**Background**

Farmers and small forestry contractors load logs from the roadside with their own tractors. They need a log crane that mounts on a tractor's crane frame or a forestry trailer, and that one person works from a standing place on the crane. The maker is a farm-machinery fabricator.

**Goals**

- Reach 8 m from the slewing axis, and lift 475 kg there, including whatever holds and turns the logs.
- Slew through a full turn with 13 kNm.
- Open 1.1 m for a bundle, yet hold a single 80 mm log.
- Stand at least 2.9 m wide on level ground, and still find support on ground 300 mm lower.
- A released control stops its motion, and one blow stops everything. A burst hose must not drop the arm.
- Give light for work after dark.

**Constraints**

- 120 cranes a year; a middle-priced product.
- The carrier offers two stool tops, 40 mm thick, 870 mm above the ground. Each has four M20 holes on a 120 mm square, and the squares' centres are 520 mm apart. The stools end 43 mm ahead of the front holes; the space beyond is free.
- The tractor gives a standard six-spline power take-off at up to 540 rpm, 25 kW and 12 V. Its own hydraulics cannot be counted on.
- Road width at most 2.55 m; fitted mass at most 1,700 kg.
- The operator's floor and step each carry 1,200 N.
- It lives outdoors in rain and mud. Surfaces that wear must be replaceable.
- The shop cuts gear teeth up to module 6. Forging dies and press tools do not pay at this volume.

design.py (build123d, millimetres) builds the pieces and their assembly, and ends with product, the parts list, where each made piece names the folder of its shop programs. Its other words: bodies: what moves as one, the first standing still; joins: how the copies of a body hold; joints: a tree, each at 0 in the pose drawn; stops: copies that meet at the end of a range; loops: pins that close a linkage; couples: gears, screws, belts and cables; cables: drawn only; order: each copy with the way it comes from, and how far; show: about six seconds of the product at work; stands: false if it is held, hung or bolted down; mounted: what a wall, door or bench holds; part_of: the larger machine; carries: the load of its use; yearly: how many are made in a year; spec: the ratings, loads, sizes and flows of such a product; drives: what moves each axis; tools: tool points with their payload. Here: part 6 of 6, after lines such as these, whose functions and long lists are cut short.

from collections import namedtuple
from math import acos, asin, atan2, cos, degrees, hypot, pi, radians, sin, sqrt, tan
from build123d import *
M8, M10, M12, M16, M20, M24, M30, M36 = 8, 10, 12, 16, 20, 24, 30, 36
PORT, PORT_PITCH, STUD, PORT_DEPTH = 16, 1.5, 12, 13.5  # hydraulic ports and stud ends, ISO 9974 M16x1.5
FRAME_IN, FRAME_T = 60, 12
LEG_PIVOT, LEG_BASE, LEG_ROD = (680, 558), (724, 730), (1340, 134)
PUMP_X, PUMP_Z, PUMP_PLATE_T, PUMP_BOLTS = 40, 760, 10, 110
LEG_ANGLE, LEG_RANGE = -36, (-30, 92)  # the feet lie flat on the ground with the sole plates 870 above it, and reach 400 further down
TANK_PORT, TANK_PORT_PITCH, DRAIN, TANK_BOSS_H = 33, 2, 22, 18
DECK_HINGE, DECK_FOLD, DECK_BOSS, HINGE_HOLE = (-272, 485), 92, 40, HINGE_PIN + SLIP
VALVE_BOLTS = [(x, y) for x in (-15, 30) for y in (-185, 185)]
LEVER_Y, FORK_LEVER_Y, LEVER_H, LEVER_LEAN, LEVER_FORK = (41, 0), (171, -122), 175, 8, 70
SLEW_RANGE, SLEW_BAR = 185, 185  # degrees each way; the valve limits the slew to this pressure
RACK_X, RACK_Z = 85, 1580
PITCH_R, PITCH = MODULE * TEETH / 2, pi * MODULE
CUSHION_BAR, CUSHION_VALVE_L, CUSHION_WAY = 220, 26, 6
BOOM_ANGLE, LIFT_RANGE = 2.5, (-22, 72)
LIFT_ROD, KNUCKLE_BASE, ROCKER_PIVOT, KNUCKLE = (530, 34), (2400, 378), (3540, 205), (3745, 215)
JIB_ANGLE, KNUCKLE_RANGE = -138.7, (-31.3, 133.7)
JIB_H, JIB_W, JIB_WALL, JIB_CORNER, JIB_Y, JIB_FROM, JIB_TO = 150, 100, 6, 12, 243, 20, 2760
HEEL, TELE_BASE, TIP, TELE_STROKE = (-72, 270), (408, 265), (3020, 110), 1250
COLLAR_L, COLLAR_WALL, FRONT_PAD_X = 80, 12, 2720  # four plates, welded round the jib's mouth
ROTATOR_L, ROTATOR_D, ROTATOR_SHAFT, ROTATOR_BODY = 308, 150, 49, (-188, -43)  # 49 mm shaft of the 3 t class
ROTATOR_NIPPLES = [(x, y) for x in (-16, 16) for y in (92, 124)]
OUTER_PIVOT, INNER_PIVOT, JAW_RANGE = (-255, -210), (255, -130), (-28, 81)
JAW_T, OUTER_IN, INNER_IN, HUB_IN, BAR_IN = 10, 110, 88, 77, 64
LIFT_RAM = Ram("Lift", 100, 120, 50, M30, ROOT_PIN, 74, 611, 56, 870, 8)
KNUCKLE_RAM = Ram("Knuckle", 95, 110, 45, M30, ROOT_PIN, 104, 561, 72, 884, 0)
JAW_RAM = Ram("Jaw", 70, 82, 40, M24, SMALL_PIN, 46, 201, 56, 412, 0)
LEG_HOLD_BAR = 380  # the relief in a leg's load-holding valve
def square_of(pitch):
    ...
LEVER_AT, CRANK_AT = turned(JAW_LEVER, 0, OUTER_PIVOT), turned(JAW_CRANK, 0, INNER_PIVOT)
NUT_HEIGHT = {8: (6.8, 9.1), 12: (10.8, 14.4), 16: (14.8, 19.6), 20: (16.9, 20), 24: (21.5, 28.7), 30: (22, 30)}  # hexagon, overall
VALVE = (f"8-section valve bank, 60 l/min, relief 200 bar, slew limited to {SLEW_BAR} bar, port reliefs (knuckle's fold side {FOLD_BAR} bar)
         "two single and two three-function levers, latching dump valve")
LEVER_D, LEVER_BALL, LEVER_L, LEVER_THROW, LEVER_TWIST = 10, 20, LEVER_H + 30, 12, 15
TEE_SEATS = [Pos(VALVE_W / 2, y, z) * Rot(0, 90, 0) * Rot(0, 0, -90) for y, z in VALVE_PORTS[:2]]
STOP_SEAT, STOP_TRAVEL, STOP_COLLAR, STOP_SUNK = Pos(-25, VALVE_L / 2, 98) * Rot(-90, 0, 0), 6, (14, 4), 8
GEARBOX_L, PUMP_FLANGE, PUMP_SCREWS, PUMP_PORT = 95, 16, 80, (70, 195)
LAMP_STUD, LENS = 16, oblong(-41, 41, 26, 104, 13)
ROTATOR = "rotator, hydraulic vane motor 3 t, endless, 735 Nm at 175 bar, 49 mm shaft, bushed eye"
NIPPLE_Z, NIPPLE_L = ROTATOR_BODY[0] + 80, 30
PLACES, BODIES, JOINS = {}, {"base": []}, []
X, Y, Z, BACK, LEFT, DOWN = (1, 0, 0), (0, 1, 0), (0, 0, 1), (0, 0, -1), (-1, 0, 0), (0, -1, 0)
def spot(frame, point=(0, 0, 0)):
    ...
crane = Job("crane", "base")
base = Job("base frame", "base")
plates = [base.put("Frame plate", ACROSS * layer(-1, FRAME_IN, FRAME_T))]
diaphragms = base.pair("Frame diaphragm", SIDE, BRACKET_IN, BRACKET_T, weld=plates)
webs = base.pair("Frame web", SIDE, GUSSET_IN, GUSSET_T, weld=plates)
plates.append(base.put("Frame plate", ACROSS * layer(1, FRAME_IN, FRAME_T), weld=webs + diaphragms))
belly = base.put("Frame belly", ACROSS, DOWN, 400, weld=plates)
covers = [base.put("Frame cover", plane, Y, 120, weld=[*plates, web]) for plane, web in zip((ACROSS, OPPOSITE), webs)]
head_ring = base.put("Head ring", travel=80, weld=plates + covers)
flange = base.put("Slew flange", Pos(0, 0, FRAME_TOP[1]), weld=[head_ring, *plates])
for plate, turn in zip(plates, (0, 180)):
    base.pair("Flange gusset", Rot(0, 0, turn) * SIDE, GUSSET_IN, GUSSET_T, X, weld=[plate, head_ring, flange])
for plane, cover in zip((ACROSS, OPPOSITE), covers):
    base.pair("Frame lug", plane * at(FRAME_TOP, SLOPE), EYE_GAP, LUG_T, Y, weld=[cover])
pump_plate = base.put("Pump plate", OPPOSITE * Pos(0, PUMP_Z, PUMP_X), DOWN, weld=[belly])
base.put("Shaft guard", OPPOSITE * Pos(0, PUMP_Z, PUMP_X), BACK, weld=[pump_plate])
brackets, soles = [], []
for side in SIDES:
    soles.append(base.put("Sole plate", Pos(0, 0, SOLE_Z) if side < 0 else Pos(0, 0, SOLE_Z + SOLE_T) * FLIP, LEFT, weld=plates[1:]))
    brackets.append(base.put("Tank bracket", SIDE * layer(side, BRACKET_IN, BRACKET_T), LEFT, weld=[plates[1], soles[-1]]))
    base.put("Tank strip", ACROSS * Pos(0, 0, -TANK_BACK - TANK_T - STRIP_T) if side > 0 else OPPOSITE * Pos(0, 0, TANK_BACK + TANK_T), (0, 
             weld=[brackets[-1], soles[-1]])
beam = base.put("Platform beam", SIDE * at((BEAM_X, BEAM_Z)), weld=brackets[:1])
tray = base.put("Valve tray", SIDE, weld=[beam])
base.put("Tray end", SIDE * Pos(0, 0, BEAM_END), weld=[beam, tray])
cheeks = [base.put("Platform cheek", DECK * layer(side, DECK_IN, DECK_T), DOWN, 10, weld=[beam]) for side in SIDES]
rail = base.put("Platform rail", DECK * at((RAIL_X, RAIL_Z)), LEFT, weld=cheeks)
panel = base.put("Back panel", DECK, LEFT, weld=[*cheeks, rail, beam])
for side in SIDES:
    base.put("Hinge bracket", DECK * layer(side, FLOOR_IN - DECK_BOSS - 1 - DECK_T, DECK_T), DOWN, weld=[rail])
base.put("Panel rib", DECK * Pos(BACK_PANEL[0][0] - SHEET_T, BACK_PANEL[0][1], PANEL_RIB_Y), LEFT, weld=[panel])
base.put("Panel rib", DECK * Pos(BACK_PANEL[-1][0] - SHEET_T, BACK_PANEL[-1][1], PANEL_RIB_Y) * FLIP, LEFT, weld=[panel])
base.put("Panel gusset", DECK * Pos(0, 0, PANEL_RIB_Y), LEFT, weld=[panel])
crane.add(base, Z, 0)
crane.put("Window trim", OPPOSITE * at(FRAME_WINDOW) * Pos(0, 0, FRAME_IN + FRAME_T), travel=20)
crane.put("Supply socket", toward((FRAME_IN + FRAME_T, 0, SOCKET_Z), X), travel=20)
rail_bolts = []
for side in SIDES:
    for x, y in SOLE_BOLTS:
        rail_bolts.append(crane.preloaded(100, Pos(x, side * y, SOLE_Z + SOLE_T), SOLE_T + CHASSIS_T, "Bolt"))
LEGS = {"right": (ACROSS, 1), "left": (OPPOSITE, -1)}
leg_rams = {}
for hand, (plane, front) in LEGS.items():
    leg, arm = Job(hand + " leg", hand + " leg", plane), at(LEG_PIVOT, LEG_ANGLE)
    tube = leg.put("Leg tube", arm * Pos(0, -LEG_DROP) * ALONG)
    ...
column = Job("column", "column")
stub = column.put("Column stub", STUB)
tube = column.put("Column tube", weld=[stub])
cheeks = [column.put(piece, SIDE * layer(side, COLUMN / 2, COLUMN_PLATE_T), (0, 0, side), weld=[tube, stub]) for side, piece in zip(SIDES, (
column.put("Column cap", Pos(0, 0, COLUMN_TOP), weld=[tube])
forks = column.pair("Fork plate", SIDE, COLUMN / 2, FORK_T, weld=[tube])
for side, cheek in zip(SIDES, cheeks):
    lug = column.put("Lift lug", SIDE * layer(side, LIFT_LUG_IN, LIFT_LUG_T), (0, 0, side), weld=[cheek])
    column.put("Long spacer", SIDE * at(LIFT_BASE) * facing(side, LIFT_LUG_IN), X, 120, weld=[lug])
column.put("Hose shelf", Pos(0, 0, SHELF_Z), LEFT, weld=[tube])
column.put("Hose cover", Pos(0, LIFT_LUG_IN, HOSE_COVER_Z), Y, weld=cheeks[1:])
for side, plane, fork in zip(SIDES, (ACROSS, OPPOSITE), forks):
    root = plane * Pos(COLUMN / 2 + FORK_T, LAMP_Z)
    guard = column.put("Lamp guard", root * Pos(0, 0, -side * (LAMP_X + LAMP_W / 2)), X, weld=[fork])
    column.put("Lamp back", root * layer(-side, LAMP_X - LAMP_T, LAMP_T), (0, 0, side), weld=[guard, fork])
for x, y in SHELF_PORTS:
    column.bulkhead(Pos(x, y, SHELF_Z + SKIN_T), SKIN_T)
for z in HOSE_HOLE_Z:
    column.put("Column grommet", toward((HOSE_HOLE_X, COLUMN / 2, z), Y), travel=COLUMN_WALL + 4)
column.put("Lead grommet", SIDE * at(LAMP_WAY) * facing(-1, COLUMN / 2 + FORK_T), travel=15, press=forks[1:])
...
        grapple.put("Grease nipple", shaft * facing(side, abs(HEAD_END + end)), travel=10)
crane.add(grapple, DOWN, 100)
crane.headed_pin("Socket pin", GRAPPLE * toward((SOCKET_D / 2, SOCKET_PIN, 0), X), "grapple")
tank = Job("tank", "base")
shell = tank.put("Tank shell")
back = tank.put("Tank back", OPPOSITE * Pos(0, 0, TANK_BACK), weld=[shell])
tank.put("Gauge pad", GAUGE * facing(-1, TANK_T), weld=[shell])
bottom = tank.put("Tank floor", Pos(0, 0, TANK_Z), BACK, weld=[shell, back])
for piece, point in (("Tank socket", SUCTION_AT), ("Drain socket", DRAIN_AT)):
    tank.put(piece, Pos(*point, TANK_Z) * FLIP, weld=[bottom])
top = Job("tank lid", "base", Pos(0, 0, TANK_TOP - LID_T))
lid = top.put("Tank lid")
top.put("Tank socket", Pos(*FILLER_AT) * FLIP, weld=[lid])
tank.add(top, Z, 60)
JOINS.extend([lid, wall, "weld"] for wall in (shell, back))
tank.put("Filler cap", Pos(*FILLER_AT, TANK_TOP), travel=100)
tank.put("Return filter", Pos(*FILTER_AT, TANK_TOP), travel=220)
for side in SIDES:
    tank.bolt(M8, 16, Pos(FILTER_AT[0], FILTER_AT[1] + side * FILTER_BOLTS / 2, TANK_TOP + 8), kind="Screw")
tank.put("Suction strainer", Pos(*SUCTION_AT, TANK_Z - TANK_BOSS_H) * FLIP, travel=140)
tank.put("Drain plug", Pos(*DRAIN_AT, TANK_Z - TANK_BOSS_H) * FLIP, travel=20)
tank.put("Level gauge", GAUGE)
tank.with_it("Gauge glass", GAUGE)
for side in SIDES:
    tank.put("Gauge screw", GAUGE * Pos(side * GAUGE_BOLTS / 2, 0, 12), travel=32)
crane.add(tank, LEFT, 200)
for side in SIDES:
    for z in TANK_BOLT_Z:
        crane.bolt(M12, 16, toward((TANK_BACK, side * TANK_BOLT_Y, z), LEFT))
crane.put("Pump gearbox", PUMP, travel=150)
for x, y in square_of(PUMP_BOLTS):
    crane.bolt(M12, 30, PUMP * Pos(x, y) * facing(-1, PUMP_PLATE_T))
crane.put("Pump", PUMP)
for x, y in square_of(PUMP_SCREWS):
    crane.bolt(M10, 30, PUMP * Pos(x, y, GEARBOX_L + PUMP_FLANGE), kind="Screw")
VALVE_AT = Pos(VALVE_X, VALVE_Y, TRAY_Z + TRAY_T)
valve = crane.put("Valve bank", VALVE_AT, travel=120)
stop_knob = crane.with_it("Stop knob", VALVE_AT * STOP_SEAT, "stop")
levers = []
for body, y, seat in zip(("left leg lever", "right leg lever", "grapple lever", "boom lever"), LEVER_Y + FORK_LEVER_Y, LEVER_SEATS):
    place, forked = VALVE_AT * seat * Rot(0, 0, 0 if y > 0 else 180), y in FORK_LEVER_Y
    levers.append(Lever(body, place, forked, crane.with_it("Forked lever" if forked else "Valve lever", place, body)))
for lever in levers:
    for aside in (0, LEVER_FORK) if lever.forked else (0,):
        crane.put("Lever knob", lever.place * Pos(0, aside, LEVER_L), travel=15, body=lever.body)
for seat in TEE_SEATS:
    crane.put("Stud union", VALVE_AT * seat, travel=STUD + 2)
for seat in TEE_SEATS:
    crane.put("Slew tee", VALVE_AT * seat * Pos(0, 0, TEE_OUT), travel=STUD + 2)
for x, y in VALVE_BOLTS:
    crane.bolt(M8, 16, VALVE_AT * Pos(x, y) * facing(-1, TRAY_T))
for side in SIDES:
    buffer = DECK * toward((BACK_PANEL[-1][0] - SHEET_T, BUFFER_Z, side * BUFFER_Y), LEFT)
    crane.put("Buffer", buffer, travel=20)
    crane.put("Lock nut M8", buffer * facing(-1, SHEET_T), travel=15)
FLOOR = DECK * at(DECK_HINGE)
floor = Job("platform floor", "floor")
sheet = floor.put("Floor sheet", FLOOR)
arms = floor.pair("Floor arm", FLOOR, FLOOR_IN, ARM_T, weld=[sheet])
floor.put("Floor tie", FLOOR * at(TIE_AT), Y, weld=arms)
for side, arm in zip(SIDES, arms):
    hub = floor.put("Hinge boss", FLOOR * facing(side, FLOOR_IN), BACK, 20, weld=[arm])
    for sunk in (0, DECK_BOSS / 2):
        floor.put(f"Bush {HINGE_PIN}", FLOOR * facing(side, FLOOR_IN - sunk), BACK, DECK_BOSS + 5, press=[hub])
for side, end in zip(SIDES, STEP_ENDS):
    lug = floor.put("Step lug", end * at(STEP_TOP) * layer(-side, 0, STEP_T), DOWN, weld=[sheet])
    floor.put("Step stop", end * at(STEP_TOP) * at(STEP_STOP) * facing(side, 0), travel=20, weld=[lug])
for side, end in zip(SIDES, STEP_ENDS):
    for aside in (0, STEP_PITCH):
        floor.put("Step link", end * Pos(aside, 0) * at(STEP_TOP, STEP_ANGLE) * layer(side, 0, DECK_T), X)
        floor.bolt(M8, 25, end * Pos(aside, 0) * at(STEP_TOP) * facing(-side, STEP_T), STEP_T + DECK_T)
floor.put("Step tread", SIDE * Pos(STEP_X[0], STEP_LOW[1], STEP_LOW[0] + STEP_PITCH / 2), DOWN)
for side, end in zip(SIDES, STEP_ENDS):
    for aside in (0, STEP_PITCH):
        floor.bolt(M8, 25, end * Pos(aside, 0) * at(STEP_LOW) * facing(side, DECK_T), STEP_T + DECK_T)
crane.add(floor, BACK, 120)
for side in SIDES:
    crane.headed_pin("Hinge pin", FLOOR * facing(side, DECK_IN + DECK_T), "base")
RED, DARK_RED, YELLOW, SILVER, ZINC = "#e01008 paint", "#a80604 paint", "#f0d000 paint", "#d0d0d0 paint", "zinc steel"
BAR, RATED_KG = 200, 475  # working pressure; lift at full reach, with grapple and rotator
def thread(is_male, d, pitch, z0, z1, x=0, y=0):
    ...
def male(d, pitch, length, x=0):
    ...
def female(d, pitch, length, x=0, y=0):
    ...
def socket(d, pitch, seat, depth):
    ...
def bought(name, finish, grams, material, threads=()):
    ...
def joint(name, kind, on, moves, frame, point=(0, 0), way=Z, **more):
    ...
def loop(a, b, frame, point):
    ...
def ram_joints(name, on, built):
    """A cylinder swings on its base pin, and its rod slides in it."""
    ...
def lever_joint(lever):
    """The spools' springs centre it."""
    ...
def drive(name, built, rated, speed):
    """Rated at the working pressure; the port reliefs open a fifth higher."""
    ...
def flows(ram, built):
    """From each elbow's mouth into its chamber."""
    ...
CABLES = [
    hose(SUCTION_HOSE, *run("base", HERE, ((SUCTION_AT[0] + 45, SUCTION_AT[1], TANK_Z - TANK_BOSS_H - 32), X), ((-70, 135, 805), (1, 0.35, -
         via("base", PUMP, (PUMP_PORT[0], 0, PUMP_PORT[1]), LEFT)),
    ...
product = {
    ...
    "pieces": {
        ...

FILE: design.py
        "Return filter": bought("tank-top return filter 25 micron, 60 l/min, G3/4", "aluminium", 900, "aluminium"),
        "Suction strainer": bought("suction strainer M33x2 with hose tail", ZINC, 350, "steel", [male(TANK_PORT, TANK_PORT_PITCH, TANK_BOSS_H)]),
        "Level gauge": bought("oil level gauge with thermometer, 110 mm centres", "black plastic", 150, "PA6"),
        "Gauge glass": bought("oil level gauge with thermometer, 110 mm centres", "#d8d8d0 plastic", 10, "PC"),
        "Gauge screw": bought("hollow screw M10x30 with seal, for the level gauge", ZINC, 22, "steel", [male(M10, 1.5, 30)]),
        "Buffer": bought("rubber buffer 35 x 40 with pot magnet, 80 N, M8 stud", "#505050 rubber", 90, "rubber NR", [male(M8, 1.25, 16)]),
        "Valve bank": bought(VALVE, "#303030 paint", 21000, "cast iron", [female(M8, 1.25, 16, x, y) for x, y in VALVE_BOLTS] + [socket(PORT, PORT_PITCH, seat, PORT_DEPTH) for seat in TEE_SEATS]),
        "Valve lever": bought(VALVE, "chrome", 140, "steel", [thread(True, M8, 1.25, LEVER_L - 13, LEVER_L - 2)]),
        "Forked lever": bought(VALVE, "chrome", 190, "steel", [thread(True, M8, 1.25, LEVER_L - 13, LEVER_L - 2, 0, y) for y in (0, LEVER_FORK)]),
        "Stop knob": bought(VALVE, "red plastic", 40, "PA6"),
        "Lever knob": bought("DIN 319 ball knob 28, M8", "black plastic", 15, "bakelite", [thread(False, M8, 1.25, -13, 1)]),
        "Pump gearbox": bought("PTO speed-up gearbox 1:3.5, 20 kW at 540 rpm, male six-spline stub", "dark grey paint", 9500, "cast iron", [female(M12, 1.75, 23, x, y) for x, y in square_of(PUMP_BOLTS)] + [thread(False, M10, 1.5, GEARBOX_L, GEARBOX_L - 18, x, y) for x, y in square_of(PUMP_SCREWS)]),
        "Pump": bought("bent-axis piston pump 25 cm3, 200 bar, 30 l/min at 1225 rpm, 2500 rpm at most", "dark grey paint", 7000, "cast iron"),
        "Work lamp": bought("LED work lamp 12 V 18 W", "#484848 plastic", 450, "aluminium", [male(M8, 1.25, LAMP_STUD)]),
        "Lamp lens": bought("LED work lamp 12 V 18 W", "clear", 30, "PC"),
        "Lamp switch": bought("junction box with lamp switch and 5 A fuse, 12 V", "#c8c8c8 plastic", 90, "PA6"),
        "Supply socket": bought("two-pole bulkhead socket M16x1.5 with cap, 12 V 10 A", "black plastic", 40, "PA6", [male(PORT, PORT_PITCH, FRAME_T + 4)]),
        "Rotator": bought(ROTATOR, "#5a5a5a paint", 13500, "cast iron", [socket(PORT, PORT_PITCH, Pos(x, y, NIPPLE_Z), PORT_DEPTH) for x, y in ROTATOR_NIPPLES]),
        "Rotator nipple": bought("straight hose union M16x1.5, 350 bar", ZINC, 50, "steel", [male(PORT, PORT_PITCH, STUD)]),
        "Rotator shaft": bought(ROTATOR, "steel", 3200, "steel"),
        "Back-up ring 100": bought("split back-up ring 95.2 x 100 x 1.4, TPU", "natural plastic", 1, "TPE"),
        "Back-up ring 40": bought("split back-up ring 35.2 x 40 x 1.4, TPU", "natural plastic", 1, "TPE"),
        "Back-up ring 70": bought("split back-up ring 65.2 x 70 x 1.4, TPU", "natural plastic", 1, "TPE"),
        "Back-up ring 80": bought("split back-up ring 75.2 x 80 x 1.4, TPU", "natural plastic", 1, "TPE"),
        "Back-up ring 95": bought("split back-up ring 90.2 x 95 x 1.4, TPU", "natural plastic", 1, "TPE"),
        "Bolt M10x16": {"bought": "ISO4017 M10x16", "finish": ZINC},
        "Bolt M10x20": {"bought": "ISO4017 M10x20", "finish": ZINC},
        "Bolt M12x16": {"bought": "ISO4017 M12x16", "finish": ZINC},
        "Bolt M12x25": {"bought": "ISO4017 M12x25", "finish": ZINC},
        "Bolt M12x30": {"bought": "ISO4017 M12x30", "finish": ZINC},
        "Bolt M20x100": {"bought": "ISO4017 M20x100 10.9", "finish": ZINC},
        "Bolt M8x16": {"bought": "ISO4017 M8x16", "finish": ZINC},
        "Bolt M8x20": {"bought": "ISO4017 M8x20", "finish": ZINC},
        "Bolt M8x25": {"bought": "ISO4017 M8x25", "finish": ZINC},
        "Bolt M8x30": {"bought": "ISO4017 M8x30", "finish": ZINC},
        "Bolt M8x110": {"bought": "ISO4017 M8x110", "finish": ZINC},
        "Bush 20": bought("ISO 4379 bronze bush 20 x 26 x 20", "bronze", 38, "bronze"),
        "Bush 25": bought("ISO 4379 bronze bush 25 x 32 x 25", "bronze", 69, "bronze"),
        "Bush 35": bought("ISO 4379 bronze bush 35 x 39 x 30", "bronze", 61, "bronze"),
        "Bush 40": bought("ISO 4379 bronze bush 40 x 48 x 40", "bronze", 195, "bronze"),
        "Bush 50": bought("ISO 4379 bronze bush 50 x 60 x 50", "bronze", 380, "bronze"),
        "Lock nut M12": {"bought": "ISO7040 M12", "finish": ZINC},
        "Lock nut M16": {"bought": "ISO7040 M16", "finish": ZINC},
        "Lock nut M20": bought("ISO 7040 lock nut M20, class 10", ZINC, 65, "steel", [female(M20, 2.5, NUT_HEIGHT[M20][0])]),
        "Lock nut M24": {"bought": "ISO7040 M24", "finish": ZINC},
        "Lock nut M8": {"bought": "ISO7040 M8", "finish": ZINC},
        "O-ring 23x3": {"bought": "ORING 23x3", "material": "rubber NBR"},
        "O-ring 29x3": {"bought": "ORING 29x3", "material": "rubber NBR"},
        "O-ring 35x3": {"bought": "ORING 35x3", "material": "rubber NBR"},
        "O-ring 65x3": {"bought": "ORING 65x3", "material": "rubber NBR"},
        "O-ring 75x3": {"bought": "ORING 75x3", "material": "rubber NBR"},
        "O-ring 85x3": {"bought": "ORING 85x3", "material": "rubber NBR"},
        "O-ring 90x3": {"bought": "ORING 90x3", "material": "rubber NBR"},
        "O-ring 95x3": {"bought": "ORING 95x3", "material": "rubber NBR"},
        "Piston seal 100": bought("compact piston seal with guide rings 100 x 90 x 18, NBR", "black rubber", 32, "rubber NBR"),
        "Piston seal 40": bought("compact piston seal with guide rings 40 x 34 x 18, NBR", "black rubber", 13, "rubber NBR"),
        "Piston seal 70": bought("compact piston seal with guide rings 70 x 60 x 18, NBR", "black rubber", 22, "rubber NBR"),
        "Piston seal 80": bought("compact piston seal with guide rings 80 x 70 x 18, NBR", "black rubber", 26, "rubber NBR"),
        "Piston seal 95": bought("compact piston seal with guide rings 95 x 85 x 18, NBR", "black rubber", 30, "rubber NBR"),
        "Rod seal 28": bought("rod seal 28 x 33 x 8, NBR", "black rubber", 3, "rubber NBR"),
        "Rod seal 40": bought("rod seal 40 x 48 x 8, NBR", "black rubber", 5, "rubber NBR"),
        "Rod seal 45": bought("rod seal 45 x 53 x 8, NBR", "black rubber", 5, "rubber NBR"),
        "Rod seal 50": bought("rod seal 50 x 58 x 8, NBR", "black rubber", 6, "rubber NBR"),
        "Screw M10x30": {"bought": "ISO4762 M10x30", "finish": ZINC},
        "Screw M12x45": {"bought": "ISO4762 M12x45", "finish": ZINC},
        "Screw M20x90": {"bought": "ISO4762 M20x90 10.9", "finish": ZINC},
        "Screw M8x16": {"bought": "ISO4762 M8x16", "finish": ZINC},
        "Screw M8x20": {"bought": "ISO4762 M8x20", "finish": ZINC},
        "Screw M8x25": {"bought": "ISO4762 M8x25", "finish": ZINC},
        "Screw M8x35": {"bought": "ISO4762 M8x35", "finish": ZINC},
        "Set screw M12x25": {"bought": "ISO4026 M12x25", "finish": ZINC},
        "Set screw M8x10": {"bought": "ISO4026 M8x10", "finish": ZINC},
        "Set screw M8x12": {"bought": "ISO4026 M8x12", "finish": ZINC},
        "Shim ring 30x1.5": bought("DIN 988 shim ring 30 x 42 x 1.5", "steel", 8, "steel"),
        "Shim ring 30x2": bought("DIN 988 shim ring 30 x 42 x 2", "steel", 11, "steel"),
        "Shim ring 42x1.5": bought("DIN 988 shim ring 42 x 52 x 1.5", "steel", 9, "steel"),
        "Washer M10": {"bought": "ISO7089 M10", "finish": ZINC},
        "Washer M12": {"bought": "ISO7089 M12", "finish": ZINC},
        "Washer M16": {"bought": "ISO7089 M16", "finish": ZINC},
        "Washer M20": {"bought": "ISO7089 M20", "finish": ZINC},
        "Washer M24": {"bought": "ISO7089 M24", "finish": ZINC},
        "Washer M8": {"bought": "ISO7089 M8", "finish": ZINC},
        "Wiper 28": bought("wiper 28 x 36 x 5/8, ISO 6195 type A, NBR", "black rubber", 3, "rubber NBR"),
        "Wiper 40": bought("wiper 40 x 48 x 5/8, ISO 6195 type A, NBR", "black rubber", 4, "rubber NBR"),
        "Wiper 45": bought("wiper 45 x 53 x 5/8, ISO 6195 type A, NBR", "black rubber", 5, "rubber NBR"),
        "Wiper 50": bought("wiper 50 x 58 x 5/8, ISO 6195 type A, NBR", "black rubber", 5, "rubber NBR"),
    },

    "bodies": BODIES,
    "joins": JOINS,
    "joints": [
        joint("slew", "hinge", "base", "column", Pos(0, 0, RACK_Z), range=[-SLEW_RANGE, SLEW_RANGE]),
        *[joint(body, "slide", "base", body, line, way=BACK) for body, line in RACKS.items()],
        joint("lift", "hinge", "column", "boom", BOOM, range=LIFT_RANGE),
        *ram_joints("lift", "column", lift_ram),
        joint("knuckle", "hinge", "boom", "jib", JIB, range=KNUCKLE_RANGE),
        joint("rocker", "hinge", "boom", "rocker", BOOM, ROCKER_PIVOT),
        joint("link", "hinge", "rocker", "link", BOOM, ROD_PIN),
        *ram_joints("knuckle", "boom", knuckle_ram),
        joint("telescope", "slide", "jib", "extension", JIB, (FRONT_PAD_X, JIB_Y), X, range=[0, TELE_STROKE]),
        joint("swing", "hinge", "extension", "hanger", HANGER, range=[-190, 30], holds_by="load"),
        joint("sway", "hinge", "hanger", "rotator", ROTATOR_AT, way=X, range=[-30, 30], holds_by="load"),
        joint("rotator", "hinge", "rotator", "grapple", ROTATOR_AT * Pos(0, 0, ROTATOR_BODY[0])),
        joint("jaws", "hinge", "grapple", "outer jaw", GRAPPLE, OUTER_PIVOT, range=JAW_RANGE),
        joint("inner jaw", "hinge", "grapple", "inner jaw", GRAPPLE, INNER_PIVOT),
        *[joint(body, "hinge", "outer jaw", body, GRAPPLE * Pos(0, 0, side * BAR_IN), LEVER_AT) for body, side in BARS.items()],
        *ram_joints("jaw", "grapple", jaw_ram),
        *[j for hand, (plane, _) in LEGS.items() for j in (joint(hand + " leg", "hinge", "base", hand + " leg", plane, LEG_PIVOT, range=LEG_RANGE),
                                                          *ram_joints(hand, "base", leg_rams[hand]))],
        joint("floor", "hinge", "base", "floor", FLOOR, way=BACK, range=[0, DECK_FOLD], holds_by="hand"),  # folded up, it is held by the buffers' magnets
        *[lever_joint(lever) for lever in levers],
        joint("stop", "slide", "base", "stop", VALVE_AT * STOP_SEAT, way=BACK, range=[0, STOP_TRAVEL], holds_by=[stop_knob, valve]),
    ],
    "loops": [
        loop("lift rod", "boom", BOOM, LIFT_ROD),
        loop("link", "jib", JIB, HEEL),
        loop("knuckle rod", "rocker", BOOM, ROD_PIN),
        loop("jaw rod", "outer jaw", GRAPPLE, LEVER_AT),
        *[loop(body, "inner jaw", GRAPPLE * Pos(0, 0, side * BAR_IN), CRANK_AT) for body, side in BARS.items()],
        *[loop(hand + " rod", hand + " leg", plane, LEG_ROD) for hand, (plane, _) in LEGS.items()],
    ],
    "couples": [{"follows": body, "drive": "slew", "ratio": radians(PITCH_R), "between": [f"Slew rack-{k}", stub]} for k, body in enumerate(RACKS, 1)],
    "stops": [
        {"joint": "telescope", "at": 0, "between": [tele_ram.piston, tele_ram.cap]},
        {"joint": "telescope", "at": TELE_STROKE, "between": [tele_ram.piston, tele_ram.gland]},
        {"joint": "floor", "at": 0, "between": [arms[0], rail]},
        {"joint": "floor", "at": DECK_FOLD, "between": [sheet, "Buffer-1"]},
        *[{"joint": "stop", "at": end, "between": [stop_knob, valve]} for end in (0, STOP_TRAVEL)],
    ],
    # Lift: 157 kN on 480 mm with the boom level. Knuckle: 110 kN of pull on 268 mm with the jib straight; folding, 99 kN at 140 bar on 303 mm at most.
    # Jaws, at the grapple's 175 bar: 67 kN on 116 mm. Slew: two racks of 93 kN on 78 mm, less a tenth for friction. The levers change over each range.
    "drives": [
        {"joint": "slew", "by": ["Slew tube-1", "Slew piston-1"], "rated": 13000, "peak": 15600, "speed": 25, "brake": True},
        drive("lift", lift_ram, 75000, 10),
        drive("knuckle", knuckle_ram, 29500, 20),
        drive("telescope", tele_ram, 25000, 400),
        {"joint": "rotator", "by": ["Rotator-1", "Rotator shaft-1"], "rated": 735, "peak": 840, "speed": 220},
        {**drive("jaws", jaw_ram, 7800, 65), "peak": 8900},
        *[drive(hand + " leg", leg_rams[hand], 15500, 20) for hand in LEGS],
    ],
    "tools": [{"on": "Grapple head-1", "at": spot(GRAPPLE, (0, -450, 0)), "payload_kg": RATED_KG - 89}],
    "cables": CABLES,
    "order": crane.steps,
    "stands": False,
    "part_of": "tractor with a three-point crane frame, or forestry trailer with two crane stools",
    "mounted": [*soles, *rail_bolts],  # frame and stools are the carrier's; a trailer's rails run on under the crane's arch, 150 below the soles
    "carries": [{"on": [sheet], "newtons": 1200}, {"on": ["Step tread-1"], "newtons": 1200}],
    "spec": {
        "grams": 1363000,  # what the fitted crane adds to a trailer, oil and hoses included
        "loads": [{"on": "Grapple head-1", "newtons": round(9.81 * (RATED_KG - 89))}, *[{"in": tube, "bar": BAR} for tube in (lift_ram.barrel, knuckle_ram.barrel)], {"in": "Slew tube-1", "bar": CUSHION_BAR},
                  *[{"in": leg.barrel, "bar": LEG_HOLD_BAR} for leg in leg_rams.values()]],
        "flows": [*flows(LIFT_RAM, lift_ram), *flows(KNUCKLE_RAM, knuckle_ram), *flows(JAW_RAM, jaw_ram)],
    },
    "show": [
        {"move": {"right leg": -21, "left leg": -21, "lift": 25, "knuckle": 30, "swing": -55, "jaws": -28}, "seconds": 1.2},
        {"move": {"slew": 70, "lift": 10, "knuckle": 100, "telescope": 1000, "swing": -110, "rotator": 90}, "seconds": 1.8},
        {"move": {"lift": 1.5, "swing": -101.5}, "seconds": 0.7},
        {"move": {"jaws": 70}, "seconds": 1},
        {"move": {"lift": 45, "knuckle": 20, "telescope": 200, "swing": -65, "slew": -30, "rotator": 0}, "seconds": 2},
        {"move": {"jaws": 0, "lift": 0, "knuckle": 0, "telescope": 0, "swing": 0, "slew": 0, "right leg": 0, "left leg": 0}, "seconds": 1.4},
    ],
}
